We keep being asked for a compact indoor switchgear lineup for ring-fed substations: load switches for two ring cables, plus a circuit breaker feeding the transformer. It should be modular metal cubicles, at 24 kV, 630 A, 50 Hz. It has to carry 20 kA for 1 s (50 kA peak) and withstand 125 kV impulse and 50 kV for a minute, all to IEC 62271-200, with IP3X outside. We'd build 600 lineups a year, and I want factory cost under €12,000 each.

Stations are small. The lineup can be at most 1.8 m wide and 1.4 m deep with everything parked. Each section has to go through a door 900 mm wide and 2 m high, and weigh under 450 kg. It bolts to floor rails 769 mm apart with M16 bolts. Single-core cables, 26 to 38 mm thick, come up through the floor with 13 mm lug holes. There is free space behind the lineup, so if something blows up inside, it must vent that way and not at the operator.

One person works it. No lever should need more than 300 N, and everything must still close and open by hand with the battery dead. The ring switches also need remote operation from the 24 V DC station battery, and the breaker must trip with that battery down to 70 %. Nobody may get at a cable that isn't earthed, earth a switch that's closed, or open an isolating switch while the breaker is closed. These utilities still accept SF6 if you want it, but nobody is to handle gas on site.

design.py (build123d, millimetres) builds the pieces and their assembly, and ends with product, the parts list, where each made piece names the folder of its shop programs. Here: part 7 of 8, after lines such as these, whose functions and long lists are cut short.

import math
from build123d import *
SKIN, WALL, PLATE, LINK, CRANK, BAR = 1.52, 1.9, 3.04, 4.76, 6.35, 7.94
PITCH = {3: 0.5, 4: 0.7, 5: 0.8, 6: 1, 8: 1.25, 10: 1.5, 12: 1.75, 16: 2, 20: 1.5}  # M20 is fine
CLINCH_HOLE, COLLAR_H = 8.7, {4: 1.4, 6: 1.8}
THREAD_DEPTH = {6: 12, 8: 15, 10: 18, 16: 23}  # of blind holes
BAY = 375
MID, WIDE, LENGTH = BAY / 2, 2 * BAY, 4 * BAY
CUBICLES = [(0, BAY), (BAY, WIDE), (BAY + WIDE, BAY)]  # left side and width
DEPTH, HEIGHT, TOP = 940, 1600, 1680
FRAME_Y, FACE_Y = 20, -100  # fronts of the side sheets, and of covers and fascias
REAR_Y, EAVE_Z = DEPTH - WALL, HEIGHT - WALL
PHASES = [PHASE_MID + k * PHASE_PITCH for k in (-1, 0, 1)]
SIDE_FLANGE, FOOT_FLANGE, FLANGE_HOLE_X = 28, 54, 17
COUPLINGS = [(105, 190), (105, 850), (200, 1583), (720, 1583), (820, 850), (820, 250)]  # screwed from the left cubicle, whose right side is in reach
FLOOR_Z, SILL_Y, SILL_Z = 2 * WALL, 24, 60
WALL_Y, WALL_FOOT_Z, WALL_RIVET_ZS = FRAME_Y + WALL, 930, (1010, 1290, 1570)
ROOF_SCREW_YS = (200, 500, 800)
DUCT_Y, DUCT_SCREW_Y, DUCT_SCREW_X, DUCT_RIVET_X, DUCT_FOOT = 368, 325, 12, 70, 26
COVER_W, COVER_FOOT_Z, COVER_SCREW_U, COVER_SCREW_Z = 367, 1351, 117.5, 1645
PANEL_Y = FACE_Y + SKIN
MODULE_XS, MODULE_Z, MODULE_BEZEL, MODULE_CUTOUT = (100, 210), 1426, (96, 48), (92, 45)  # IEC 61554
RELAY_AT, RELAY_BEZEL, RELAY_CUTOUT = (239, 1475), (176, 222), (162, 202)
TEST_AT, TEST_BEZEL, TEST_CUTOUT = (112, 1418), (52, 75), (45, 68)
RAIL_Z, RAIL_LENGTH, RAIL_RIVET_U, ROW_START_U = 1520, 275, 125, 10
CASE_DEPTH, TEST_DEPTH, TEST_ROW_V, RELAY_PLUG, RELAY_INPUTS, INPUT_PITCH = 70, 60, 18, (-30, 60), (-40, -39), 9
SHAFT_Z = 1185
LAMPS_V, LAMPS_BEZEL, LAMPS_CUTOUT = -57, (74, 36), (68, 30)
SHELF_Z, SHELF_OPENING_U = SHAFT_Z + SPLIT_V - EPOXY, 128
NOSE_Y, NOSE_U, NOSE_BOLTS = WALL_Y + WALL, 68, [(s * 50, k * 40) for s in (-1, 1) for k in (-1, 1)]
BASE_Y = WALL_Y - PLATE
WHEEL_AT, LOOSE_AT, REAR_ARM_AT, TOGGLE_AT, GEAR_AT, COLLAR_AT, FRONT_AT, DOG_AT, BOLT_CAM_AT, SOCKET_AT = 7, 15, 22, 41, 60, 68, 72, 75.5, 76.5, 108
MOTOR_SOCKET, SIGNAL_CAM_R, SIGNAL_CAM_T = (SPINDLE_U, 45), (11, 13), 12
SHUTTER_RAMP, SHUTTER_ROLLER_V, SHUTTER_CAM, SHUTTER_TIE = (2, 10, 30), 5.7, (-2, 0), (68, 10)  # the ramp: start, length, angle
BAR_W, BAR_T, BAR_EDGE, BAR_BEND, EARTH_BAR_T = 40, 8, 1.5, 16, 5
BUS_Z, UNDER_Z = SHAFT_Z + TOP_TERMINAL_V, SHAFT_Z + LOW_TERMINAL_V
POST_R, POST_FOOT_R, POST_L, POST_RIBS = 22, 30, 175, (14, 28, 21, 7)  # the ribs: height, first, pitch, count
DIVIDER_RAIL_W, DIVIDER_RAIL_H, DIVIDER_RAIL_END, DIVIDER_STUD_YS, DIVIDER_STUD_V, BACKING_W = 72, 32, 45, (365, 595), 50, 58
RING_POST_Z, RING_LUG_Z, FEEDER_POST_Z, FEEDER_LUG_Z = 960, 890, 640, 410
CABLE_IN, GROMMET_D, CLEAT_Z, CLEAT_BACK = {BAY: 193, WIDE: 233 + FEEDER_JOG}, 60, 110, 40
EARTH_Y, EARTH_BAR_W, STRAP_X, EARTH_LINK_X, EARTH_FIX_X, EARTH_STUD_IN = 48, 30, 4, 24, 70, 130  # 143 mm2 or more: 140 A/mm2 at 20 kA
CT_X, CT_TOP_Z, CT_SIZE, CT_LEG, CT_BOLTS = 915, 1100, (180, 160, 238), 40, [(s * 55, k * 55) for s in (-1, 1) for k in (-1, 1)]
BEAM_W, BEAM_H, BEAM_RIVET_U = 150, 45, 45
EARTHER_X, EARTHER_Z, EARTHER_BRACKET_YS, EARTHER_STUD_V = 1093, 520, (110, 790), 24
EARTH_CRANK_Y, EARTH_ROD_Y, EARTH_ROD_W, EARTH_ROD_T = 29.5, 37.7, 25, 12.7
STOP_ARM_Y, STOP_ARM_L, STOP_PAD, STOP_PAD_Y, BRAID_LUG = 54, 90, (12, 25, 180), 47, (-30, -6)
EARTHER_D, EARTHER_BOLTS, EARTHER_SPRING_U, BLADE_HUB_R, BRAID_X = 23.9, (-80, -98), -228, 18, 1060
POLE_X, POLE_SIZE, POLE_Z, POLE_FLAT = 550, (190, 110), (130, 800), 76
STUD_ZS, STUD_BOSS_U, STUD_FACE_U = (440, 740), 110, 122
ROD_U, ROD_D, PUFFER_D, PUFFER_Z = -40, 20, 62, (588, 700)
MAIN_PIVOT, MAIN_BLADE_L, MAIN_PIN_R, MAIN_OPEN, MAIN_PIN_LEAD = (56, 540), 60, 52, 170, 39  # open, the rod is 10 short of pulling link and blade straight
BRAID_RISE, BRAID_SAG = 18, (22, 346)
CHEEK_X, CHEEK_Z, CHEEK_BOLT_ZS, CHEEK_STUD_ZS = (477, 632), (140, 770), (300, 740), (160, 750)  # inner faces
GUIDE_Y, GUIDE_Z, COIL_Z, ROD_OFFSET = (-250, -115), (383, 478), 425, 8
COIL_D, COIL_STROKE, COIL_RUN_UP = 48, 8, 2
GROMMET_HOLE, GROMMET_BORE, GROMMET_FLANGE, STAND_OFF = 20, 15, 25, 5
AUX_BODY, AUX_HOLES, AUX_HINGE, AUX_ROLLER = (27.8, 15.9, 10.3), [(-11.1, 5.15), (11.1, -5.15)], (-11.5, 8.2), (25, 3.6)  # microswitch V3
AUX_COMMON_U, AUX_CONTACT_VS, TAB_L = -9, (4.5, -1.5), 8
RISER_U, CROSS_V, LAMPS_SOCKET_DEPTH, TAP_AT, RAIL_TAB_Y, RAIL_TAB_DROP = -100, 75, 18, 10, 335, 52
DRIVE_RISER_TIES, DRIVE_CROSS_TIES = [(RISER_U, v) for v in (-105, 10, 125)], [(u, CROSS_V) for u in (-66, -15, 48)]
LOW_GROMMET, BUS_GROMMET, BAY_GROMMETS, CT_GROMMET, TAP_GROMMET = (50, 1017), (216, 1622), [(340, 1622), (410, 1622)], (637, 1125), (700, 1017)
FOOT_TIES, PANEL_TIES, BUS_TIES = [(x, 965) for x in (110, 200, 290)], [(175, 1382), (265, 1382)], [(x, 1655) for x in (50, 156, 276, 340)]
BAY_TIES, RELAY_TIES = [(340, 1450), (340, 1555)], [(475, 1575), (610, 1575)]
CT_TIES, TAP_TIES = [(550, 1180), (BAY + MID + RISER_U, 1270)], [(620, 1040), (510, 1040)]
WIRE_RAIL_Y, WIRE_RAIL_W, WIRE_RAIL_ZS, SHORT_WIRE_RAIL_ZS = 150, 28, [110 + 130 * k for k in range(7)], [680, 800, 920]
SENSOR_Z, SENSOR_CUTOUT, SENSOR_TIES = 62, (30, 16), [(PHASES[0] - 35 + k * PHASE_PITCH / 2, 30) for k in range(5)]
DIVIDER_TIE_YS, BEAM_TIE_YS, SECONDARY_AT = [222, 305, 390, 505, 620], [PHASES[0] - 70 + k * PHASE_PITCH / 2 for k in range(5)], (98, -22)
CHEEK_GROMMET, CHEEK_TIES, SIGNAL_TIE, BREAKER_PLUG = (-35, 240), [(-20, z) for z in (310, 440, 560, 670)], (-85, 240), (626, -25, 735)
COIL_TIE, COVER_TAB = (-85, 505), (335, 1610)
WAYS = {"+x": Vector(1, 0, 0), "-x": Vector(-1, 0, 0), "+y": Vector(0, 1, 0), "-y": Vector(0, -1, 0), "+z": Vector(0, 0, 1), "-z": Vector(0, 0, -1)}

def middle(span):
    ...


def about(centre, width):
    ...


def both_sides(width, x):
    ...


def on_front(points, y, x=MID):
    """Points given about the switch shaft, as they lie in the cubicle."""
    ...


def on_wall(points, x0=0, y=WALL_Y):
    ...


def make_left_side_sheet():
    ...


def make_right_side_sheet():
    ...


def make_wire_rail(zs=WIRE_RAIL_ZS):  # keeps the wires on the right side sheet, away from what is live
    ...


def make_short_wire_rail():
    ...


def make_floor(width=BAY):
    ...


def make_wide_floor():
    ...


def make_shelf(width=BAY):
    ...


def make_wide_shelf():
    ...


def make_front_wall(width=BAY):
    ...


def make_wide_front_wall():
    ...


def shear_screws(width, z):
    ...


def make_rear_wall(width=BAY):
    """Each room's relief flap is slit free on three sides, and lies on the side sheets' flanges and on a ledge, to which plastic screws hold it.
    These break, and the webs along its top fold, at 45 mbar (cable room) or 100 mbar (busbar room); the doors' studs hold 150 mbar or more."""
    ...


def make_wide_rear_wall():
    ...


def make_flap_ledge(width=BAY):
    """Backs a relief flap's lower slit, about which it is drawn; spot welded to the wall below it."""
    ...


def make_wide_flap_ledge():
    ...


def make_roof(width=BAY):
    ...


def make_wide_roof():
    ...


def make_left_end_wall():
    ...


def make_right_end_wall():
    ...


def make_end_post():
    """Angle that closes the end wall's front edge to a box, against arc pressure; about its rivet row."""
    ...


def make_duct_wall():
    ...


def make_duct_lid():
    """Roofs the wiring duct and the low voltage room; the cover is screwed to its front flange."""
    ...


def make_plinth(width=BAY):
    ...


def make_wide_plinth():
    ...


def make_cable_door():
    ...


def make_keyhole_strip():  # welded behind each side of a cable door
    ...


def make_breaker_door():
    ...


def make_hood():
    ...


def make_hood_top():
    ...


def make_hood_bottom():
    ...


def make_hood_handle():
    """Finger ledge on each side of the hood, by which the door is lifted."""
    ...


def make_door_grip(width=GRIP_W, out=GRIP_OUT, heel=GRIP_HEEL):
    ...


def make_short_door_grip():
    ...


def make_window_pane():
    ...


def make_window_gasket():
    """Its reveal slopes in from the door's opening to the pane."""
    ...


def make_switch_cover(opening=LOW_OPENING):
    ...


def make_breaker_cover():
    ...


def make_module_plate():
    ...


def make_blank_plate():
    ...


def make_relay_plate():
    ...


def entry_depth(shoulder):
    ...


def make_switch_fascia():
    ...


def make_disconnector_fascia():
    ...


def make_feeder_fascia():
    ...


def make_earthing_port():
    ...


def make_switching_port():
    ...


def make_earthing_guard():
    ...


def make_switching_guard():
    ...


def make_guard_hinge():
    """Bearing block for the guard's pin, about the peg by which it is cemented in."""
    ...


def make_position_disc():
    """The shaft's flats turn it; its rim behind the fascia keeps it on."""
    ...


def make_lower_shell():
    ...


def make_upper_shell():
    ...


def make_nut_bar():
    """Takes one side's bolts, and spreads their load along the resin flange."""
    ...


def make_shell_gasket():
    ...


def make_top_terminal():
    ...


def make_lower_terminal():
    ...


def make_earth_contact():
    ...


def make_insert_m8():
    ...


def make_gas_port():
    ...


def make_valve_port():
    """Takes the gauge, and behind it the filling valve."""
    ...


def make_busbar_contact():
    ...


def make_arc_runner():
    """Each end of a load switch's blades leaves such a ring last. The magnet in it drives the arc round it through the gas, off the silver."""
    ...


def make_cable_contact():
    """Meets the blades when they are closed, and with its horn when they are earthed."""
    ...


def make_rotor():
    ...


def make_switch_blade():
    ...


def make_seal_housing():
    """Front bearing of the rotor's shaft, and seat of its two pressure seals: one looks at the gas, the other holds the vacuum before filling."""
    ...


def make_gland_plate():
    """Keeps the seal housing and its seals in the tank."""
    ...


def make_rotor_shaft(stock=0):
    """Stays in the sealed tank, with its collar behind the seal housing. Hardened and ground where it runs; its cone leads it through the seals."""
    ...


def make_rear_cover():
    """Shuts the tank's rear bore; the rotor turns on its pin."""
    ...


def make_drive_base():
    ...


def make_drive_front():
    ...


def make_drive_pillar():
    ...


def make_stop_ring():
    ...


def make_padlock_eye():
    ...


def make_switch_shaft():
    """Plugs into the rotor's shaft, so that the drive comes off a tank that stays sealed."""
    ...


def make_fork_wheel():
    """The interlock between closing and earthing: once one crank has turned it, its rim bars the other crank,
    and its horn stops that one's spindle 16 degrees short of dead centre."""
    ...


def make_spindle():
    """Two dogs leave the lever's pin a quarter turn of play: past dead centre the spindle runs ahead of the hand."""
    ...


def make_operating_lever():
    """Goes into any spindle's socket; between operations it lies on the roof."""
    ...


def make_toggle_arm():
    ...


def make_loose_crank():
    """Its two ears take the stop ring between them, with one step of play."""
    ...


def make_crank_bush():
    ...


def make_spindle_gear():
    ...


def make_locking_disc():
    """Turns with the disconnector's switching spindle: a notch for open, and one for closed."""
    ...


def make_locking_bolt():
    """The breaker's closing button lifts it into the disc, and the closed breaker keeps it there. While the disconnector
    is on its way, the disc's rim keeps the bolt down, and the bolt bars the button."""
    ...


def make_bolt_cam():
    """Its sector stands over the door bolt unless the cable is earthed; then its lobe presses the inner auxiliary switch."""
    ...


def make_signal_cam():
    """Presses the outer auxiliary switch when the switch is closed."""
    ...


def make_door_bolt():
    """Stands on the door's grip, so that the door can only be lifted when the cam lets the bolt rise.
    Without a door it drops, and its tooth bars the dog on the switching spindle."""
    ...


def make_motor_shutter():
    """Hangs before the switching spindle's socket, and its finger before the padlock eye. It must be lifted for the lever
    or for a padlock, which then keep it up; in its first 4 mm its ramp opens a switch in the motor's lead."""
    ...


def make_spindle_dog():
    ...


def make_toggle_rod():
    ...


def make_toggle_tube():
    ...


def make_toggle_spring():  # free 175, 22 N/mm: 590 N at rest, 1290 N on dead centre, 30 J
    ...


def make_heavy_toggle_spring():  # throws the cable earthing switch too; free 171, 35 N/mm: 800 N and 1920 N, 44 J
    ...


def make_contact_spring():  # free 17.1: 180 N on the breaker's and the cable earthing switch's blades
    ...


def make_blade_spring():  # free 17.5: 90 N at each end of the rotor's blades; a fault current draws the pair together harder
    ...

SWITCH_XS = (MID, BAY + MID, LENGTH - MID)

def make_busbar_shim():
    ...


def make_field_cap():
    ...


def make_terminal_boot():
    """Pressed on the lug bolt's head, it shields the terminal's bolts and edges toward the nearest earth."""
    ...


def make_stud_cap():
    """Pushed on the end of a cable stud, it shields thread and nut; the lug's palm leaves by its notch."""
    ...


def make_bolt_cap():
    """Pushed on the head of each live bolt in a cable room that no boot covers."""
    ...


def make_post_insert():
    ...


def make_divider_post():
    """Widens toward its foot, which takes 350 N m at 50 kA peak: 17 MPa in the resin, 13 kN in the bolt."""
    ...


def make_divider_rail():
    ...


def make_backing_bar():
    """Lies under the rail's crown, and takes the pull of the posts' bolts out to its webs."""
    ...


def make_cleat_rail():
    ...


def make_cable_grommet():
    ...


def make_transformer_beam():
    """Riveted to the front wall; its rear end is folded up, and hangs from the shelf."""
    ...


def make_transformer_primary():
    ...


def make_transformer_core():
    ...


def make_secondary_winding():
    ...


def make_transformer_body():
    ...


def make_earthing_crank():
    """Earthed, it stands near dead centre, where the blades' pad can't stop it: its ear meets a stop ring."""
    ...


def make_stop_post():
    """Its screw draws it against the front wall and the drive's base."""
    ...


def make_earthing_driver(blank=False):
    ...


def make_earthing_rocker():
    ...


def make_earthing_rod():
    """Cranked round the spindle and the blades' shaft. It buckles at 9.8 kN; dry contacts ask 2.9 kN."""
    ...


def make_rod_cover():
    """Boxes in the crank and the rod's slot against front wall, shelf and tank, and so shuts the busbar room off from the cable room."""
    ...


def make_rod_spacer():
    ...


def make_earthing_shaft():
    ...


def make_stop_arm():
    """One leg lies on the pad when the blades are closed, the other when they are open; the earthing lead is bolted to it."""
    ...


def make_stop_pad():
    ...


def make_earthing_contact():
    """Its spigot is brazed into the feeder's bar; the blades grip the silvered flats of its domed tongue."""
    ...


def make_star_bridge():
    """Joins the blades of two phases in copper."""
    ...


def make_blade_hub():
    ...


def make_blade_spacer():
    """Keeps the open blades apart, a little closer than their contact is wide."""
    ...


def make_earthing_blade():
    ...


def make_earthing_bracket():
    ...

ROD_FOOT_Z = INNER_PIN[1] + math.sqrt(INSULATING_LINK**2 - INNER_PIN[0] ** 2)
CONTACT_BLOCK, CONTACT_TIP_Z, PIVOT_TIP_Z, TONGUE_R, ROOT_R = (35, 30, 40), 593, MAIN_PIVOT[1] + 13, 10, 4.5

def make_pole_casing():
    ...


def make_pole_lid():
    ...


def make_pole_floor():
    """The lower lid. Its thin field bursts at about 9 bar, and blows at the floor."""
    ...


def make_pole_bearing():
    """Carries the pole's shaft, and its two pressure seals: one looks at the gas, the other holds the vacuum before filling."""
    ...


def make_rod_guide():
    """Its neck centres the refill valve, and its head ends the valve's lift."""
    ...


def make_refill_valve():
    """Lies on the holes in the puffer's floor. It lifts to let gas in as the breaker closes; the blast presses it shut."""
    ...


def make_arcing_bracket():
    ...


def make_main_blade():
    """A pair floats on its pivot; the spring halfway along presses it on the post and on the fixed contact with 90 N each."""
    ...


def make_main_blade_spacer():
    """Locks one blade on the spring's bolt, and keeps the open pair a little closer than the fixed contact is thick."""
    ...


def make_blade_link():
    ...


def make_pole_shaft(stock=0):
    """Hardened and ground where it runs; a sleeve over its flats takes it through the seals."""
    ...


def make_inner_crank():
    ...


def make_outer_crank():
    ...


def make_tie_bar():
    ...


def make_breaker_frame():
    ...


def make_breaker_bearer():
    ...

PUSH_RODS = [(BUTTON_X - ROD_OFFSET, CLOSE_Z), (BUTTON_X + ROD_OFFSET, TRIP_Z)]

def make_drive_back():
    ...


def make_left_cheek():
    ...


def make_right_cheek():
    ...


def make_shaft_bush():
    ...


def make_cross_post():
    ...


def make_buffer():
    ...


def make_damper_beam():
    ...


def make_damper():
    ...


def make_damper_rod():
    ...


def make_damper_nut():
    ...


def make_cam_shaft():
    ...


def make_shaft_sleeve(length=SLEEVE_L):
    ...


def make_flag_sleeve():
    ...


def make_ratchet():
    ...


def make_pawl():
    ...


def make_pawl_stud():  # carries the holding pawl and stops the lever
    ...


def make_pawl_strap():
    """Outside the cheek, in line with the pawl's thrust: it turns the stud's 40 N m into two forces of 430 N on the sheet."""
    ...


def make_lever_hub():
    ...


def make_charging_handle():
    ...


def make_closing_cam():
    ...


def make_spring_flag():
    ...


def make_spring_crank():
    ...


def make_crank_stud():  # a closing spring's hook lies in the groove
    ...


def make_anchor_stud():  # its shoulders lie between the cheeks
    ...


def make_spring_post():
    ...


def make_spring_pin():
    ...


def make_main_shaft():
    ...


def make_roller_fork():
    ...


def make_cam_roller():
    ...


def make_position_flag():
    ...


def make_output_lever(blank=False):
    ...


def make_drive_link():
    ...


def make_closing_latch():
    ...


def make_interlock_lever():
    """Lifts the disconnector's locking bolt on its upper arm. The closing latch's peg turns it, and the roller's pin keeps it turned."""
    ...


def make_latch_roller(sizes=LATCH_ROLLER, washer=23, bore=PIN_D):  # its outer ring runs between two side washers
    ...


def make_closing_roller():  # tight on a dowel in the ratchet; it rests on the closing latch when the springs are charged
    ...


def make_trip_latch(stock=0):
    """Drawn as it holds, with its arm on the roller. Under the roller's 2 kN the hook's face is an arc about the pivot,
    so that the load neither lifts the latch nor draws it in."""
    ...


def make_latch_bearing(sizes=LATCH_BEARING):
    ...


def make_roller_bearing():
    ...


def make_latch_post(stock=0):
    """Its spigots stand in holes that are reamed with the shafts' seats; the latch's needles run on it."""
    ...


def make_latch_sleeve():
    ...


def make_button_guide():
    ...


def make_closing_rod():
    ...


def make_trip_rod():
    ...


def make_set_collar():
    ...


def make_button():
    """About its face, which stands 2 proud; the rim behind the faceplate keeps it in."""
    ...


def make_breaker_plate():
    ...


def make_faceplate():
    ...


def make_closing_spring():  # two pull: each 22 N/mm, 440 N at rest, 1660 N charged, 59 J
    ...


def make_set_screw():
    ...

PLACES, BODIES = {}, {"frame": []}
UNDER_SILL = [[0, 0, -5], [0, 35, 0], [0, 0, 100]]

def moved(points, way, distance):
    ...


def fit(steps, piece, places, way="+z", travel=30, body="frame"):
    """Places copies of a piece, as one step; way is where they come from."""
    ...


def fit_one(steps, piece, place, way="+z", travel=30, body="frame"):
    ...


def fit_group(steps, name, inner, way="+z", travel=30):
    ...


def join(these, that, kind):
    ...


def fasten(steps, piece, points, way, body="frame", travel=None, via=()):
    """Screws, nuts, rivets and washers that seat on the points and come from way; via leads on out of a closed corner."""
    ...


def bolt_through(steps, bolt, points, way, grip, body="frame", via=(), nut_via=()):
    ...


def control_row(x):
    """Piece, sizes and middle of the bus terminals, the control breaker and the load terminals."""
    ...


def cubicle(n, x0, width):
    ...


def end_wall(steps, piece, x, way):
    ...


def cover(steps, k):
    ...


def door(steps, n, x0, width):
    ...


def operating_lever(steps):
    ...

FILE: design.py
def lineup():
    steps = []
    for n, (x0, width) in enumerate(CUBICLES, 1):
        fit_group(steps, f"cubicle {n}", cubicle(n, x0, width), "+x", 60)
        if x0:
            out = [[0, 0, 10], [-40, 0, 0]]
            bolt_through(steps, "Bar bolt M10x25", [(x0 - EARTH_LINK_X, EARTH_Y, SILL_Z + EARTH_BAR_T)], "+z", EARTH_BAR_T + LINK, via=out, nut_via=UNDER_SILL + out)
            fasten(steps, "Screw M6x12", [(x0 - WALL, y, z) for y, z in COUPLINGS if z < SHELF_Z], "-x", via=[out[1], [0, -DEPTH, 0]])
            fasten(steps, "Screw M6x12", [(x0 - WALL, y, z) for y, z in COUPLINGS if z > SHELF_Z], "-x", via=[out[1], [0, 0, 100]])
    fit(steps, "Short busbar", [Pos(SWITCH_XS[0], y, BUS_Z) for y in PHASES], "-x", 620)
    fit(steps, "Long busbar", [Pos(SWITCH_XS[1], y, BUS_Z) for y in PHASES], "+x", 1000)
    fit(steps, "Busbar shim", [Pos(x, y, BUS_Z + BAR_T) for x in SWITCH_XS[::2] for y in PHASES], "+z", 280)
    terminals = [(x, y, BUS_Z) for x in SWITCH_XS for y in PHASES]
    bolts = fasten(steps, "Bar bolt M10x40", moved(terminals, "+z", 2 * BAR_T), "+z")
    for cap, bolt in zip(fasten(steps, "Field cap", terminals, "+z", travel=280), bolts):
        join(cap, bolt, "press")
    end_wall(steps, "Left end wall", 0, "-x")
    end_wall(steps, "Right end wall", LENGTH, "+x")

    for n, (x0, width) in enumerate(CUBICLES, 1):
        roof = []
        fit_one(roof, "Wide roof" if width == WIDE else "Roof", Pos(x0))
        for bay in range(x0, x0 + width, BAY):
            fit_one(roof, "Duct wall", Pos(bay))
            fasten(roof, "Duct rivet", [(bay + u, DUCT_Y + DUCT_FOOT / 2, HEIGHT + SKIN) for u in both_sides(BAY, DUCT_RIVET_X)], "+z")
        fit_group(steps, f"roof {n}", roof, "+z", 100)
        fasten(steps, "Screw M6x12", [(x0 + u, y, HEIGHT) for u in both_sides(width, FLANGE_HOLE_X) for y in ROOF_SCREW_YS], "+z")
    for k, bay in enumerate(range(0, LENGTH, BAY)):
        fit_one(steps, "Duct lid", Pos(bay), "+z", 60)
        fasten(steps, "Screw M6x16", [(bay + u, DUCT_SCREW_Y, TOP) for u in both_sides(BAY, DUCT_SCREW_X)], "+z")
        fasten(steps, "Tapping screw 4.2x9.5", [(u, WALL_Y - 13, TOP) for u in about(bay + MID, 2 * COVER_SCREW_U)], "+z")
        cover(steps, k)
    for n, (x0, width) in enumerate(CUBICLES, 1):
        door(steps, n, x0, width)
    operating_lever(steps)
    return steps


# ======================================================================== Wiring

HARNESSES = []
WIRE_ENDS = {"pluggable": 10, "Mini-Fit": 11, "ferrule": 5, "spade": 12, "ring": 11}  # so far out the free length starts
PLUS, MINUS, EARTH, POWER, SIGNAL, SECONDARY = "1.5 mm2 red", "1.5 mm2 blue", "2.5 mm2 green-yellow", "1 mm2 black", "0.75 mm2 grey", "2.5 mm2 brown"
PAIR_COLOURS = [("white", "brown"), ("green", "yellow"), ("grey", "pink")]  # DIN 47100
BEFORE_WALL, BEHIND_WALL, BEFORE_DRIVE = WALL_Y - STAND_OFF, NOSE_Y + STAND_OFF, BASE_Y - FRONT_AT - PLATE - STAND_OFF
TRUNK_Y = BEFORE_WALL - 1  # the thick bundles stand further off
SERVICE_LOOPS = {  # let a cover come 200 mm forward, and a fascia 150 mm, with its leads on
    "indicator": [(120, 8, 1402), (50, 0, 1425), (50, -5, 1485), (92, 6, 1470)],
    "control": [(215, 0, 1398), (160, -2, 1425), (150, -10, 1495), (182, 0, 1482), (200, 8, 1442)],
    "cover": [(340, 0, 1640), (355, -5, 1575), (345, -25, 1525), (335, -45, 1575)],
    "lamps": [(70, -70, 1120), (40, -75, 1160), (70, -82, 1190), (105, -85, 1148)],
    "relay": [(505, 8, 1605), (520, -20, 1648), (575, -30, 1648), (600, -8, 1600), (590, 5, 1555)],
    "test": [(425, 0, 1405), (415, -20, 1470), (452, -12, 1475), (474, 2, 1418)],
    "relay cover": [(665, 5, 1545), (695, 0, 1475), (728, -20, 1520), (716, -42, 1592)],
    "feeder lamps": [(455, -5, 1060), (420, -35, 1125), (448, -70, 1165), (488, -82, 1136)],
}


class Harness:
    """Named ends and ties, the runs between them, and the wires; points are given in the cubicle that starts at x0."""

    def __init__(self, name, after, x0=0):
        self.shift, self.stations = Vector(x0, 0, 0), {}
        self.ends, self.holds, self.runs, self.wires, self.cables = {}, {}, [], [], []
        HARNESSES.append({"name": name, "after": after, "ends": self.ends, "holds": self.holds, "runs": self.runs, "wires": self.wires, "cables": self.cables})

    def end(self, name, on, by, point, out, row="+x", **more):
        point, out, row = self.shift + point, *(WAYS[way] if isinstance(way, str) else way for way in (out, row))
        self.ends[name] = {"on": on, "by": by, "at": list(point), "out": list(out), "row": list(row), **more}
        self.stations[name] = (point + out * WIRE_ENDS.get(by.split()[0], 0), out)

    def lug(self, name, bolt, point, out, axis):
        """A ring terminal under the head of the bolt that stands there."""
        distances = [(place.position - self.shift - Vector(point)).length for place in PLACES[bolt]]
        self.end(name, f"{bolt}-{distances.index(min(distances)) + 1}", "ring " + bolt.split()[-1].partition("x")[0], point, out, axis)

    def ties(self, name, on, points, along):
        """Ties on the bridges of a copy, or loose breakouts if there is none."""
        names = [f"{name} {k + 1}" for k in range(len(points))]
        for tie, point in zip(names, points):
            self.holds[tie] = {**({"tie": on} if on else {}), "at": list(self.shift + point), "along": list(WAYS["+" + along])}
            self.stations[tie] = (self.shift + point, WAYS["+" + along])
        return names

    def strip(self, name, point, along):
        """Where a cable's jacket ends and its cores go on singly."""
        self.ends[name] = {"by": "strip", "at": list(self.shift + point), "along": list(WAYS["+" + along])}
        self.stations[name] = (self.shift + point, WAYS["+" + along])

    def leaving(self, name, toward):
        point, way = self.stations[name]
        return way if "out" in self.ends.get(name, ()) or way.dot(toward - point) > 0 else -way

    def run(self, first, *rest, **more):
        """Ends, ties and points in turn; each free length is that of a smooth curve through its points."""
        via, led = [first], []
        for item in rest:
            if not isinstance(item, str):
                led.append(self.shift + item)
                continue
            points = [self.stations[via[-1]][0], *led, self.stations[item][0]]
            curve = Edge.make_spline(points, [self.leaving(via[-1], points[1]), -self.leaving(item, points[-2])])
            via, led = [*via, math.ceil(curve.length), *map(list, led), item], []
        self.runs.append({"via": via, **more})

    def wire(self, net, start, end, kind=SIGNAL, amps=0.1):
        self.wires.append([net, start, end, kind, amps])

    def cable(self, kind, start, end, cores):
        self.cables.append({"kind": kind, "from": start, "to": end, "cores": cores})


def rail_end(loom, name, n, k, way):
    """The upper or lower terminals of a cubicle's bus strip (0), control breaker (1) or load strip (2)."""
    piece, (ways, pitch, h, shoulder), x = control_row(MID)[k]
    point = Vector(x, WALL_Y - 2 - entry_depth(shoulder), RAIL_Z) + WAYS[way] * h / 2
    pins = {str(i + 1): list(loom.shift + point + (pitch * (i - (ways - 1) / 2), 0, 0)) for i in range(ways)}
    loom.end(name, f"{piece}-{n if k == 1 else 2 * n - 1 + k // 2}", "ferrule", point, way, pins=pins)
    return point


def through_wall(grommet, way):
    """Two points that lead a run squarely through a grommet."""
    return [(grommet[0], y, grommet[1]) for y in (WALL_Y - 6, NOSE_Y + 6)[:: int(sum(WAYS[way]))]]


def control_bus():
    """Along the back of the front walls, and in and out through a grommet over each bus strip."""
    loom, (x, z) = Harness("Control bus", "@roof 3"), BUS_GROMMET
    loom.end("battery", "Front wall-1", "open", (0, BEHIND_WALL, BUS_TIES[0][1]), "+x", "+z")
    last, sources = "battery", ("battery.1", "battery.2")
    spots = on_wall(BUS_TIES, 0, BEHIND_WALL) + on_wall(BUS_TIES, BAY, BEHIND_WALL)
    for n, (x0, wall, count) in enumerate(((0, "Front wall-1", 4), (BAY, "Wide front wall-1", 8), (BAY + WIDE, "Front wall-2", 2)), 1):
        loom.shift, strip, drop = Vector(x0, 0, 0), f"bus {n}", [(x, NOSE_Y + 12, z)]
        ties, top = loom.ties(f"duct {n}", wall, spots[:count], "x"), rail_end(loom, strip, n, 0, "+z")
        if ties[2:]:
            drop = loom.ties(f"drop {n}", None, drop, "y")
            loom.run(*drop, (x + 16, NOSE_Y + 30, z + 12), *ties[2:])
        loom.run(last, *ties[:2], (x - 16, NOSE_Y + 30, z + 12), *drop, (x, WALL_Y - 6, z), top + (0, 0, 55), strip)
        loom.wire("+24V", sources[0], f"{strip}.1", "2.5 mm2 red", 7)
        loom.wire("0V", sources[1], f"{strip}.3", "2.5 mm2 blue", 7)
        last, sources = ties[-1], (f"{strip}.2", f"{strip}.4")


def breaker_links(n, x0):
    for name, k, way, nets in (("Supply", 0, "-z", ("+24V", "0V")), ("Load", 2, "+z", (f"+24V/{n}", f"0V/{n}"))):
        loom = Harness(f"{name} link {n}", f"Terminal strip-{2 * n}", x0)
        strip, poles = rail_end(loom, "strip", n, k, way), rail_end(loom, "breaker", n, 1, way)
        loom.run("strip", strip + WAYS[way] * 35, (strip + poles) / 2 + WAYS[way] * 45, poles + WAYS[way] * 17, "breaker")
        loom.wire(nets[0], "strip.2", "breaker.1", PLUS, 3)
        loom.wire(nets[1], "strip.3", "breaker.2", MINUS, 3)


def drive_ways(loom, n, wall, motor=None):
    """From the cable room up over the drive to the load terminals, with branches to the switches and to the motor."""
    foot = loom.ties("foot", wall, on_wall(FOOT_TIES[: 2 if n == 2 else 3], y=BEHIND_WALL), "x")
    riser = loom.ties("riser", f"Drive front-{n}", on_front(DRIVE_RISER_TIES, BEFORE_DRIVE), "z")
    cross = loom.ties("cross", f"Drive front-{n}", on_front(DRIVE_CROSS_TIES[: 3 if motor else 2], BEFORE_DRIVE), "x")
    panel = loom.ties("panel", wall, on_wall(PANEL_TIES, y=TRUNK_Y), "x")
    strip = rail_end(loom, "load", n, 2, "-z")
    loom.run(*foot[::-1], (64, 52, 995), *through_wall(LOW_GROMMET, "-y"), (46, -45, 1020), (66, -68, 1040), *riser, (90, -55, 1362), (120, 0, 1382), *panel, strip + (0, 5, -75), "load", cover="ties")
    if motor:
        loom.end("drive", motor, "pluggable 5.08 2", *on_front([MOTOR_SOCKET], BASE_Y - FRONT_AT + 1), "-y")
    loom.run(riser[2], *cross, *([(270, -82, 1245), "drive"] if motor else []))
    for k, name in enumerate(("earthed", "closed")):
        switch_ends(loom, name, 3 * n - 2 + k)
        loom.run(cross[0], name)
        loom.run(cross[1], name + " common")
    return foot, riser, panel


def switch_ends(loom, name, number):
    """Pin 1 is normally closed, pin 2 normally open."""
    (w, h, t), copy, seat = AUX_BODY, f"Auxiliary switch-{number}", Plane(PLACES["Auxiliary switch"][number - 1])
    tabs = [seat.from_local_coords(p) for p in [(AUX_COMMON_U, -(h + TAB_L) / 2, t / 2)] + [((w + TAB_L) / 2, v, t / 2) for v in AUX_CONTACT_VS]]
    loom.end(name + " common", copy, "spade 4.8", tabs[0] - loom.shift, -seat.y_dir, seat.z_dir)
    loom.end(name, copy, "spade 4.8", middle(tabs[1:]) - loom.shift, seat.x_dir, seat.z_dir, pins={"1": list(tabs[1]), "2": list(tabs[2])})


def voltage_taps(loom, n, width, z):
    """The dividers' taps and their earth, gathered at the front of their rail."""
    foot, low = width - WALL - DIVIDER_RAIL_H, z - DIVIDER_RAIL_W / 2 - STAND_OFF
    ties = loom.ties("divider", f"Divider rail-{n}", [(foot + DIVIDER_RAIL_H / 2, y, low) for y in DIVIDER_TIE_YS], "y")
    loom.end("lamps", f"Voltage indicator-{n}", "pluggable 5.08 4", (width - MID + 0.3 - LAMPS_CUTOUT[0] / 2, FACE_Y + LAMPS_SOCKET_DEPTH, SHAFT_Z + LAMPS_V), "-x", "+z", fitted_in_place=True)
    loom.end("rail earth", f"Earth tab-{n}", "spade 6.3", (width - WALL - PLATE - TAB_L + 1, RAIL_TAB_Y, z - RAIL_TAB_DROP), "-x", "+y")
    loom.run(*ties)
    loom.run("rail earth", (foot - 4, RAIL_TAB_Y - 22, z - RAIL_TAB_DROP), ties[0])
    loom.wire("PE", "rail earth.1", "lamps.4", "1.5 mm2 green-yellow")
    for k, (y, tie) in enumerate(zip(PHASES, ties[::2]), 1):
        loom.end(f"tap {k}", f"Divider capacitor-{3 * n - 3 + k}", "spade 6.3", (foot - TAP_AT, y - POST_FOOT_R - TAB_L / 2, z), "-y", "+z")
        loom.wire(f"U{k}/{n}", f"tap {k}.1", f"lamps.{k}")
        if k > 1:
            loom.run(f"tap {k}", (foot - 4, y - 63, low + 2), tie)
    return ties[0]


def wire_rail_ties(loom, rail, width, zs):
    return loom.ties("rail", rail, [(width - WALL - WIRE_RAIL_W / 2, WIRE_RAIL_Y - STAND_OFF, z) for z in zs], "z")


def cover_earth(loom, number, bay=0):
    loom.end("cover", f"Earth tab-{len(PLACES['Divider rail']) + number}", "spade 6.3", *on_wall([COVER_TAB], bay, PANEL_Y + TAB_L - 1), "+y")
    loom.wire("PE", "load.6", "cover.1", EARTH)


def switch_wiring(n, x0):
    m = (n + 1) // 2  # counts the switch cubicles
    loom, back = Harness(f"Switch wiring {n}", f"Terminal strip-{2 * n}", x0), BAY - CABLE_IN[BAY] + CLEAT_BACK
    foot, riser, panel = drive_ways(loom, n, f"Front wall-{m}", f"Gear motor-{m}")
    loom.run(voltage_taps(loom, n, BAY, RING_POST_Z), (348, 80, 955), foot[2])
    loom.run("tap 1", (331, 75, 965), foot[2])
    loom.run(riser[0], *SERVICE_LOOPS["lamps"], "lamps", cover="ties")
    cleat = loom.ties("cleat", f"Cleat rail-{n}", [(back + WALL + STAND_OFF, *p) for p in SENSOR_TIES], "y")
    loom.strip("sensors", (back + WALL + STAND_OFF, SENSOR_TIES[0][0] + 15, SENSOR_TIES[0][1]), "y")
    loom.run(*cleat[:0:-1], "sensors", cleat[0], (260, 170, 32), (340, 145, 60), *wire_rail_ties(loom, f"Wire rail-{m}", BAY, WIRE_RAIL_ZS), (355, 115, 925), (338, 50, 955), foot[2])
    cores = []
    for k, (y, tie) in enumerate(zip(PHASES, ["sensors", *cleat[2::2]]), 1):
        loom.end(f"sensor {k}", f"Current sensor-{3 * m - 3 + k}", "spring", (back + 10, y, SENSOR_Z), "+x", "+y", pitch=5)
        loom.run(f"sensor {k}", (back + 26, y + 8, 46), tie, cover="twisted")
        for pole, colour in enumerate(PAIR_COLOURS[k - 1], 1):
            loom.wire(f"S{k}{pole}/{n}", f"sensor {k}.{pole}", f"sensors.{len(cores) + 1}", f"0.25 mm2 {colour}", 0.3)
            cores.append([f"S{k}{pole}/{n}", str(len(cores) + 1), str(len(cores) + 3), colour, 0.3])
    loom.cable("6x0.25 cable", "sensors", "indicator", cores)
    for name, piece, ways, x, tie, pole in zip(("indicator", "control"), ("Fault indicator", "Motor control"), (8, 9), MODULE_XS, panel, (1, 2)):
        loom.end(name, f"{piece}-{m}", f"pluggable 5.08 {ways}", (x, PANEL_Y + CASE_DEPTH, MODULE_Z), "+y", fitted_in_place=True)
        loom.run(tie, *SERVICE_LOOPS[name], name, cover="ties")
        loom.wire(f"+24V/{n}", f"load.{pole}", f"{name}.1", PLUS, (0.1, 2.6)[pole - 1])
        loom.wire(f"0V/{n}", f"load.{pole + 2}", f"{name}.2", MINUS, (0.1, 2.6)[pole - 1])
    switch_ends(loom, "shutter", 3 * n)
    drop = loom.ties("drop", f"Drive front-{n}", on_front([SHUTTER_TIE], BEFORE_DRIVE), "z")
    loom.run("drive", *on_front([(88, 42)], BEFORE_DRIVE - 22), *on_front([(71, 31)], BEFORE_DRIVE - 9), *drop, *on_front([(95, -20)], BEFORE_DRIVE - 8), "shutter")
    loom.run("cross 3", *on_front([(76, 52)], BEFORE_DRIVE), "shutter common")
    for net, start, end in (("M1", "control.3", "shutter common.1"), ("M3", "shutter.1", "drive.1"), ("M2", "control.4", "drive.2")):
        loom.wire(f"{net}/{n}", start, end, "1.5 mm2 black", 2.5)
    for pole, contact in enumerate(("earthed common.1", "earthed.1", "closed common.1", "closed.1", "closed.2"), 5):
        loom.wire(f"X{pole}/{n}", f"control.{pole}", contact, POWER)

    loom = Harness(f"Cover earth {n}", f"Terminal strip-{2 * n}", x0)
    strip = rail_end(loom, "load", n, 2, "+z")
    cover_earth(loom, n)
    loom.run("load", strip + (12, 5, 75), *SERVICE_LOOPS["cover"], "cover")


def feeder_wiring():
    loom, wall = Harness("Feeder wiring", "Terminal strip-4", BAY), "Wide front wall-1"
    foot, _, panel = drive_ways(loom, 2, wall)
    plug, side = Vector(BREAKER_PLUG) - loom.shift, BAY_GROMMETS[0][0]
    loom.end("breaker", "Right cheek-1", "Mini-Fit 2", plug, "+z", mates="Breaker wiring.plug")
    loom.run(foot[1], (plug.X - 8, 46, 940), plug + (0, 10, 110), "breaker")
    up, across = loom.ties("bay", wall, on_wall(BAY_TIES, y=TRUNK_Y), "z"), loom.ties("relay bay", wall, on_wall(RELAY_TIES, y=BEFORE_WALL), "x")
    socket = Vector(BAY + RELAY_AT[0] + RELAY_PLUG[0], PANEL_Y + CASE_DEPTH, RELAY_AT[1] + RELAY_PLUG[1])
    loom.end("relay", "Relay-1", "pluggable 5.08 7", socket, "+y", fitted_in_place=True)
    over = [(side, -4, 1605), *through_wall(BAY_GROMMETS[0], "+y"), (BAY, 62, BAY_GROMMETS[0][1]), *through_wall(BAY_GROMMETS[1], "-y"), (426, -4, 1606)]
    loom.run(panel[1], *up, *over, across[0], *SERVICE_LOOPS["relay"], "relay", cover="ties")
    cover_earth(loom, 2, BAY)
    loom.run(*across, *SERVICE_LOOPS["relay cover"], "cover")
    for wire in (
        ("+24V/2", "load.1", "relay.1", PLUS, 0.4),
        ("0V/2", "load.3", "relay.2", MINUS, 0.4),
        ("TRIP", "relay.3", "breaker.1", POWER, 5),
        ("0V/2", "load.4", "breaker.2", "1 mm2 blue", 5),
    ):
        loom.wire(*wire)
    for pole, contact in enumerate(("earthed common.1", "earthed.2", "closed common.1", "closed.2"), 4):
        loom.wire(f"X{pole}/2", f"relay.{pole}", contact, POWER)

    loom = Harness("Feeder voltage taps", "Terminal strip-4", BAY)
    rail, ties = wire_rail_ties(loom, "Short wire rail-1", WIDE, SHORT_WIRE_RAIL_ZS), loom.ties("wall", wall, on_wall(TAP_TIES, y=BEFORE_WALL), "x")
    loom.run(voltage_taps(loom, 2, WIDE, FEEDER_POST_Z), (733, 155, 630), *rail, (712, 90, 1003), *through_wall(TAP_GROMMET, "-y"), (680, -4, 1024), *ties, *SERVICE_LOOPS["feeder lamps"], "lamps", cover="grey braid")
    loom.run("tap 1", (728, 152, 648), rail[0])

def breaker_wiring():
    loom, inside, outside = Harness("Breaker wiring", "Pan screw M3x16-3"), CHEEK_X[1] - STAND_OFF, CHEEK_X[1] + PLATE + STAND_OFF
    ties = loom.ties("cheek", "Right cheek-1", [(inside, *p) for p in CHEEK_TIES], "z")
    (fork,), (y, z) = loom.ties("fork", "Right cheek-1", [(outside, *SIGNAL_TIE)], "y"), CHEEK_GROMMET
    loom.end("plug", "Right cheek-1", "Mini-Fit 2", BREAKER_PLUG, "-z", mates="Feeder wiring.breaker")
    loom.end("coil", "Trip coil-1", "lead", (PUSH_RODS[1][0] + COIL_D / 2, GUIDE_Y[1] - 25, COIL_Z), "+x", "+y")
    switch_ends(loom, "switch", 6)
    loom.run("switch", fork, (outside + 12, y - 14, z), (outside, y, z), (inside, y, z), (inside - 12, y + 4, z + 20), *ties, "plug")
    loom.run("switch common", (outside, -150, 206), fork)
    loom.run("coil", (600, -140, 440), (620, -132, 485), *loom.ties("guide", "Right cheek-1", [(inside, *COIL_TIE)], "y"), (inside - 8, -42, 514), ties[2])
    loom.wire("TRIP", "plug.1", "coil.1", POWER, 5)
    loom.wire("TRIP RETURN", "coil.2", "switch.2", POWER, 5)
    loom.wire("0V/2", "plug.2", "switch common.1", "1 mm2 blue", 5)


def transformer_wiring():
    loom, wall, x = Harness("Transformer wiring", "Terminal strip-4", BAY), "Wide front wall-1", CT_X - BAY
    beam = loom.ties("beam", "Transformer beam-1", [(x + BEAM_W / 2 + STAND_OFF, y, CT_GROMMET[1]) for y in BEAM_TIE_YS], "y")
    ties = loom.ties("wall", wall, on_wall(CT_TIES[:1], y=BEFORE_WALL), "x") + loom.ties("riser", wall, on_wall(CT_TIES[1:], y=BEFORE_WALL), "z")
    back, nets = Vector(BAY + TEST_AT[0], PANEL_Y + TEST_DEPTH, TEST_AT[1]), ("I1", "I2", "I3", "IN")
    loom.end("test", "Test block-1", "ferrule", back - (0, 0, TEST_ROW_V), "+y", pitch=INPUT_PITCH)
    loom.run(*beam[::-1], *through_wall(CT_GROMMET, "-y"), (620, -6, 1140), *ties, (CT_TIES[1][0], 12, 1350), *SERVICE_LOOPS["test"], "test", cover="ties")
    for k, (y, tie) in enumerate(zip(PHASES, beam[::2]), 1):
        loom.end(f"core {k}", f"Secondary terminals-{k}", "ferrule", (x + SECONDARY_AT[0], y, CT_TOP_Z + SECONDARY_AT[1]), "+z", "+y", pitch=INPUT_PITCH)
        loom.run(f"core {k}", (x + SECONDARY_AT[0] - 2, y - 15, CT_TOP_Z + 16), tie)
        loom.wire(nets[k - 1], f"core {k}.1", f"test.{k}", SECONDARY, 5)
        loom.wire("IN", f"core {k}.2", f"core {k - 1}.3" if k > 1 else "test.4", "2.5 mm2 blue", 5)
    loom.lug("earth", "Flange bolt M8x12", (x + CT_BOLTS[-1][0], PHASES[2] + CT_BOLTS[-1][1], CT_TOP_Z + WALL), "-y", "+z")
    loom.run("earth", (x + 60, PHASES[2] + 15, CT_TOP_Z + 35), (x + BEAM_W / 2, PHASES[2] - 10, CT_TOP_Z + BEAM_H + 10), (x + 88, PHASES[2] - 40, CT_TOP_Z + 35), beam[-1])
    loom.wire("IN>PE", "core 3.3", "earth.1", EARTH)

    loom = Harness("Relay inputs", "Test block-1", BAY)
    inputs = Vector(BAY + RELAY_AT[0] + RELAY_INPUTS[0], PANEL_Y + CASE_DEPTH, RELAY_AT[1] + RELAY_INPUTS[1])
    loom.end("test", "Test block-1", "ferrule", back + (0, 0, TEST_ROW_V), "+y", pitch=INPUT_PITCH)
    loom.end("relay", "Relay-1", "ferrule", inputs, "+y", pitch=INPUT_PITCH)
    loom.run("test", (middle((back.X, inputs.X)), 8, inputs.Z + 10), "relay")
    for pole, net in enumerate(nets, 1):
        loom.wire(net, f"test.{pole}", f"relay.{pole}", SECONDARY if pole < 4 else "2.5 mm2 blue", 5)


def earthing_braid():
    loom = Harness("Earthing braid", "Terminal strip-4")
    loom.lug("shaft", "Flange bolt M10x16", (EARTHER_X + BRAID_LUG[0], STOP_ARM_Y + EARTH_ROD_T, EARTHER_Z + BRAID_LUG[1]), Vector(-1, 0, 0).rotate(Axis.Y, 10), "+y")
    loom.lug("bar", "Bar bolt M10x25", (BRAID_X, EARTH_Y, SILL_Z + EARTH_BAR_T), "+y", "+z")
    loom.run("shaft", (955, 78, 440), (1045, 150, 190), "bar")
    loom.wire("PE", "shaft.1", "bar.1", "120 mm2 flex green-yellow")


def pole_braid(n, y):
    """Takes the arc's current from the moving rod to the lower terminal, past the pins of the linkage."""
    loom = Harness(f"Pole braid {n}", f"Blade pin-{n}", POLE_X)
    loom.end("rod", f"Contact rod-{n}", "weld", (ROD_U + ROD_D / 2, y, ROD_FOOT_Z + BRAID_RISE), Vector(1, 0, 0).rotate(Axis.Y, 30), "+y")
    loom.end("post", f"Pivot post-{n}", "weld", (MAIN_PIVOT[0], y, STUD_ZS[0] - CONTACT_BLOCK[2] / 2), "-z", "+y")
    loom.run("rod", (BRAID_SAG[0], y, BRAID_SAG[1]), "post")
    loom.wire(f"L{n}", "rod.1", "post.1", "25 mm2 flex PTFE brown", 0)


def wiring():
    for n, x0 in enumerate((0, BAY, BAY + WIDE), 1):
        breaker_links(n, x0)
        feeder_wiring() if n == 2 else switch_wiring(n, x0)
    breaker_wiring()
    transformer_wiring()
    earthing_braid()
    for n, y in enumerate(PHASES, 1):
        pole_braid(n, y)
    control_bus()


# ======================================================================== The product


def copies(piece, shape):
    return [place * shape for place in PLACES[piece]]


def made(piece, material, finish, **more):
    return {piece: {"folder": piece.lower().replace(" ", "_"), "material": material, "finish": finish, **more}}


def bought(piece, name, material=None, finish=None, grams=None, **more):
    given = {"material": material, "finish": finish, "grams": grams}
    return {piece: {"bought": name, **{key: value for key, value in given.items() if value}, **more}}


def thread(male, d, start, end):
    """A thread between two points, or two heights on the piece's own z."""
    ends = [[0, 0, p] if isinstance(p, (int, float)) else list(p) for p in (start, end)]
    return {"male": male, "d": d, "pitch": PITCH[d], "from": ends[0], "to": ends[1]}


def tapped(d, start, end):
    return thread(False, d, start, end)


def blind(d, mouth, way="+z"):
    mouth = (0, 0, mouth) if isinstance(mouth, (int, float)) else mouth
    return tapped(d, mouth, *moved([mouth], way, THREAD_DEPTH[d]))


def collar_threads(seats, d, t):
    return [tapped(d, Vector(point) - WAYS[way] * t, Vector(point) + WAYS[way] * COLLAR_H[d]) for point, way in seats]


def ledge_threads(width):
    return [tapped(3, (x, REAR_Y, z), (x, REAR_Y - WALL, z)) for x, _, z in shear_screws(width, 0)]


def screwed(d, start, end):
    return thread(True, d, start, end)


if __name__ == "__main__":
    order = lineup()
    wiring()
    assembly = Compound(children=[
        *copies("Left side sheet", make_left_side_sheet()),  # Left side sheet
        *copies("Right side sheet", make_right_side_sheet()),  # Right side sheet
        *copies("Floor", make_floor()),  # Floor
        *copies("Wide floor", make_wide_floor()),  # Wide floor
        *copies("Shelf", make_shelf()),  # Shelf
        *copies("Wide shelf", make_wide_shelf()),  # Wide shelf
        *copies("Front wall", make_front_wall()),  # Front wall
        *copies("Wide front wall", make_wide_front_wall()),  # Wide front wall
        *copies("Rear wall", make_rear_wall()),  # Rear wall
        *copies("Wide rear wall", make_wide_rear_wall()),  # Wide rear wall
        *copies("Flap ledge", make_flap_ledge()),  # Flap ledge
        *copies("Wide flap ledge", make_wide_flap_ledge()),  # Wide flap ledge
        *copies("Roof", make_roof()),  # Roof
        *copies("Wide roof", make_wide_roof()),  # Wide roof
        *copies("Left end wall", make_left_end_wall()),  # Left end wall
        *copies("Right end wall", make_right_end_wall()),  # Right end wall
        *copies("End post", make_end_post()),  # End post
        *copies("Divider rail", make_divider_rail()),  # Divider rail
        *copies("Cleat rail", make_cleat_rail()),  # Cleat rail
        *copies("Wire rail", make_wire_rail()),  # Wire rail
        *copies("Short wire rail", make_short_wire_rail()),  # Short wire rail
        *copies("Transformer beam", make_transformer_beam()),  # Transformer beam
        *copies("Breaker bearer", make_breaker_bearer()),  # Breaker bearer
        *copies("Breaker frame", make_breaker_frame()),  # Breaker frame
        *copies("Drive back", make_drive_back()),  # Drive back
        *copies("Left cheek", make_left_cheek()),  # Left cheek
        *copies("Right cheek", make_right_cheek()),  # Right cheek
        *copies("Button guide", make_button_guide()),  # Button guide
        *copies("Earthing bracket", make_earthing_bracket()),  # Earthing bracket
        *copies("Rod cover", make_rod_cover()),  # Rod cover
        *copies("Duct wall", make_duct_wall()),  # Duct wall
        *copies("Duct lid", make_duct_lid()),  # Duct lid
        *copies("Cable door", make_cable_door()),  # Cable door
        *copies("Keyhole strip", make_keyhole_strip()),  # Keyhole strip
        *copies("Breaker door", make_breaker_door()),  # Breaker door
        *copies("Hood", make_hood()),  # Hood
        *copies("Hood top", make_hood_top()),  # Hood top
        *copies("Hood bottom", make_hood_bottom()),  # Hood bottom
        *copies("Hood handle", make_hood_handle()),  # Hood handle
        *copies("Switch cover", make_switch_cover()),  # Switch cover
        *copies("Breaker cover", make_breaker_cover()),  # Breaker cover
        *copies("Module plate", make_module_plate()),  # Module plate
        *copies("Blank plate", make_blank_plate()),  # Blank plate
        *copies("Relay plate", make_relay_plate()),  # Relay plate
        *copies("Breaker plate", make_breaker_plate()),  # Breaker plate
        *copies("Plinth", make_plinth()),  # Plinth
        *copies("Wide plinth", make_wide_plinth()),  # Wide plinth
        *copies("Door grip", make_door_grip()),  # Door grip
        *copies("Short door grip", make_short_door_grip()),  # Short door grip
        *copies("Position flag", make_position_flag()),  # Position flag
        *copies("Window pane", make_window_pane()),  # Window pane
        *copies("Window gasket", make_window_gasket()),  # Window gasket
        *copies("Switch fascia", make_switch_fascia()),  # Switch fascia
        *copies("Disconnector fascia", make_disconnector_fascia()),  # Disconnector fascia
        *copies("Feeder fascia", make_feeder_fascia()),  # Feeder fascia
        *copies("Position disc", make_position_disc()),  # Position disc
        *copies("Faceplate", make_faceplate()),  # Faceplate
        *copies("Earthing port", make_earthing_port()),  # Earthing port
        *copies("Spring flag", make_spring_flag()),  # Spring flag
        *copies("Switching port", make_switching_port()),  # Switching port
        *copies("Earthing guard", make_earthing_guard()),  # Earthing guard
        *copies("Switching guard", make_switching_guard()),  # Switching guard
        *copies("Guard hinge", make_guard_hinge()),  # Guard hinge
        *copies("Closing button", make_button()),  # Closing button
        *copies("Trip button", make_button()),  # Trip button
        *copies("Lower shell", make_lower_shell()),  # Lower shell
        *copies("Upper shell", make_upper_shell()),  # Upper shell
        *copies("Rotor", make_rotor()),  # Rotor
        *copies("Pole casing", make_pole_casing()),  # Pole casing
        *copies("Pole lid", make_pole_lid()),  # Pole lid
        *copies("Pole floor", make_pole_floor()),  # Pole floor
        *copies("Divider post", make_divider_post()),  # Divider post
        *copies("Post insert", make_post_insert()),  # Post insert
        *copies("Transformer body", make_transformer_body()),  # Transformer body
        *copies("Transformer primary", make_transformer_primary()),  # Transformer primary
        *copies("Transformer core", make_transformer_core()),  # Transformer core
        *copies("Secondary winding", make_secondary_winding()),  # Secondary winding
        *copies("Shell gasket", make_shell_gasket()),  # Shell gasket
        *copies("Field cap", make_field_cap()),  # Field cap
        *copies("Terminal boot", make_terminal_boot()),  # Terminal boot
        *copies("Stud cap", make_stud_cap()),  # Stud cap
        *copies("Bolt cap", make_bolt_cap()),  # Bolt cap
        *copies("Cable grommet", make_cable_grommet()),  # Cable grommet
        *copies("Buffer", make_buffer()),  # Buffer
        *copies("Stop ring", make_stop_ring()),  # Stop ring
        *copies("Stop pad", make_stop_pad()),  # Stop pad
        *copies("Top terminal", make_top_terminal()),  # Top terminal
        *copies("Lower terminal", make_lower_terminal()),  # Lower terminal
        *copies("Earth contact", make_earth_contact()),  # Earth contact
        *copies("Insert M8", make_insert_m8()),  # Insert M8
        *copies("Gas port", make_gas_port()),  # Gas port
        *copies("Valve port", make_valve_port()),  # Valve port
        *copies("Busbar contact", make_busbar_contact()),  # Busbar contact
        *copies("Arc runner", make_arc_runner()),  # Arc runner
        *copies("Cable contact", make_cable_contact()),  # Cable contact
        *copies("Switch blade", make_switch_blade()),  # Switch blade
        *copies("Main blade", make_main_blade()),  # Main blade
        *copies("Main blade spacer", make_main_blade_spacer()),  # Main blade spacer
        *copies("Blade link", make_blade_link()),  # Blade link
        *copies("Earthing blade", make_earthing_blade()),  # Earthing blade
        *copies("Earthing contact", make_earthing_contact()),  # Earthing contact
        *copies("Star bridge", make_star_bridge()),  # Star bridge
        *copies("Busbar shim", make_busbar_shim()),  # Busbar shim
        *copies("Arcing bracket", make_arcing_bracket()),  # Arcing bracket
        *copies("Seal housing", make_seal_housing()),  # Seal housing
        *copies("Gland plate", make_gland_plate()),  # Gland plate
        *copies("Rotor shaft", make_rotor_shaft()),  # Rotor shaft
        *copies("Rear cover", make_rear_cover()),  # Rear cover
        *copies("Nut bar", make_nut_bar()),  # Nut bar
        *copies("Backing bar", make_backing_bar()),  # Backing bar
        *copies("Drive base", make_drive_base()),  # Drive base
        *copies("Drive front", make_drive_front()),  # Drive front
        *copies("Padlock eye", make_padlock_eye()),  # Padlock eye
        *copies("Switch shaft", make_switch_shaft()),  # Switch shaft
        *copies("Fork wheel", make_fork_wheel()),  # Fork wheel
        *copies("Toggle arm", make_toggle_arm()),  # Toggle arm
        *copies("Loose crank", make_loose_crank()),  # Loose crank
        *copies("Bolt cam", make_bolt_cam()),  # Bolt cam
        *copies("Signal cam", make_signal_cam()),  # Signal cam
        *copies("Locking disc", make_locking_disc()),  # Locking disc
        *copies("Locking bolt", make_locking_bolt()),  # Locking bolt
        *copies("Interlock lever", make_interlock_lever()),  # Interlock lever
        *copies("Door bolt", make_door_bolt()),  # Door bolt
        *copies("Motor shutter", make_motor_shutter()),  # Motor shutter
        *copies("Spindle dog", make_spindle_dog()),  # Spindle dog
        *copies("Earthing crank", make_earthing_crank()),  # Earthing crank
        *copies("Earthing driver", make_earthing_driver()),  # Earthing driver
        *copies("Earthing rocker", make_earthing_rocker()),  # Earthing rocker
        *copies("Earthing rod", make_earthing_rod()),  # Earthing rod
        *copies("Stop arm", make_stop_arm()),  # Stop arm
        *copies("Blade hub", make_blade_hub()),  # Blade hub
        *copies("Pole shaft", make_pole_shaft()),  # Pole shaft
        *copies("Inner crank", make_inner_crank()),  # Inner crank
        *copies("Outer crank", make_outer_crank()),  # Outer crank
        *copies("Tie bar", make_tie_bar()),  # Tie bar
        *copies("Roller fork", make_roller_fork()),  # Roller fork
        *copies("Output lever", make_output_lever()),  # Output lever
        *copies("Drive link", make_drive_link()),  # Drive link
        *copies("Spindle", make_spindle()),  # Spindle
        *copies("Earthing shaft", make_earthing_shaft()),  # Earthing shaft
        *copies("Main shaft", make_main_shaft()),  # Main shaft
        *copies("Cam shaft", make_cam_shaft()),  # Cam shaft
        *copies("Spring crank", make_spring_crank()),  # Spring crank
        *copies("Drive pillar", make_drive_pillar()),  # Drive pillar
        *copies("Cross post", make_cross_post()),  # Cross post
        *copies("Latch post", make_latch_post()),  # Latch post
        *copies("Damper beam", make_damper_beam()),  # Damper beam
        *copies("Toggle rod", make_toggle_rod()),  # Toggle rod
        *copies("Toggle tube", make_toggle_tube()),  # Toggle tube
        *copies("Rod spacer", make_rod_spacer()),  # Rod spacer
        *copies("Stop post", make_stop_post()),  # Stop post
        *copies("Blade spacer", make_blade_spacer()),  # Blade spacer
        *copies("Shaft sleeve", make_shaft_sleeve()),  # Shaft sleeve
        *copies("Flag sleeve", make_flag_sleeve()),  # Flag sleeve
        *copies("Latch sleeve", make_latch_sleeve()),  # Latch sleeve
        *copies("Closing rod", make_closing_rod()),  # Closing rod
        *copies("Trip rod", make_trip_rod()),  # Trip rod
        *copies("Pawl stud", make_pawl_stud()),  # Pawl stud
        *copies("Pawl strap", make_pawl_strap()),  # Pawl strap
        *copies("Crank stud", make_crank_stud()),  # Crank stud
        *copies("Anchor stud", make_anchor_stud()),  # Anchor stud
        *copies("Spring post", make_spring_post()),  # Spring post
        *copies("Spring pin", make_spring_pin()),  # Spring pin
        *copies("Crank bush", make_crank_bush()),  # Crank bush
        *copies("Shaft bush", make_shaft_bush()),  # Shaft bush
        *copies("Pole bearing", make_pole_bearing()),  # Pole bearing
        *copies("Rod guide", make_rod_guide()),  # Rod guide
        *copies("Refill valve", make_refill_valve()),  # Refill valve
        *copies("Spindle gear", make_spindle_gear()),  # Spindle gear
        *copies("Ratchet", make_ratchet()),  # Ratchet
        *copies("Pawl", make_pawl()),  # Pawl
        *copies("Closing cam", make_closing_cam()),  # Closing cam
        *copies("Cam roller", make_cam_roller()),  # Cam roller
        *copies("Latch roller", make_latch_roller()),  # Latch roller
        *copies("Closing roller", make_closing_roller()),  # Closing roller
        *copies("Latch bearing", make_latch_bearing()),  # Latch bearing
        *copies("Roller bearing", make_roller_bearing()),  # Roller bearing
        *copies("Damper", make_damper()),  # Damper
        *copies("Damper rod", make_damper_rod()),  # Damper rod
        *copies("Damper nut", make_damper_nut()),  # Damper nut
        *copies("Set collar", make_set_collar()),  # Set collar
        *copies("Set screw M4x4", make_set_screw()),  # Set screw M4x4
        *copies("Closing latch", make_closing_latch()),  # Closing latch
        *copies("Trip latch", make_trip_latch()),  # Trip latch
        *copies("Lever hub", make_lever_hub()),  # Lever hub
        *copies("Charging handle", make_charging_handle()),  # Charging handle
        *copies("Operating lever", make_operating_lever()),  # Operating lever
        *copies("Toggle spring", make_toggle_spring()),  # Toggle spring
        *copies("Heavy toggle spring", make_heavy_toggle_spring()),  # Heavy toggle spring
        *copies("Contact spring", make_contact_spring()),  # Contact spring
        *copies("Blade spring", make_blade_spring()),  # Blade spring
        *copies("Closing spring", make_closing_spring()),  # Closing spring
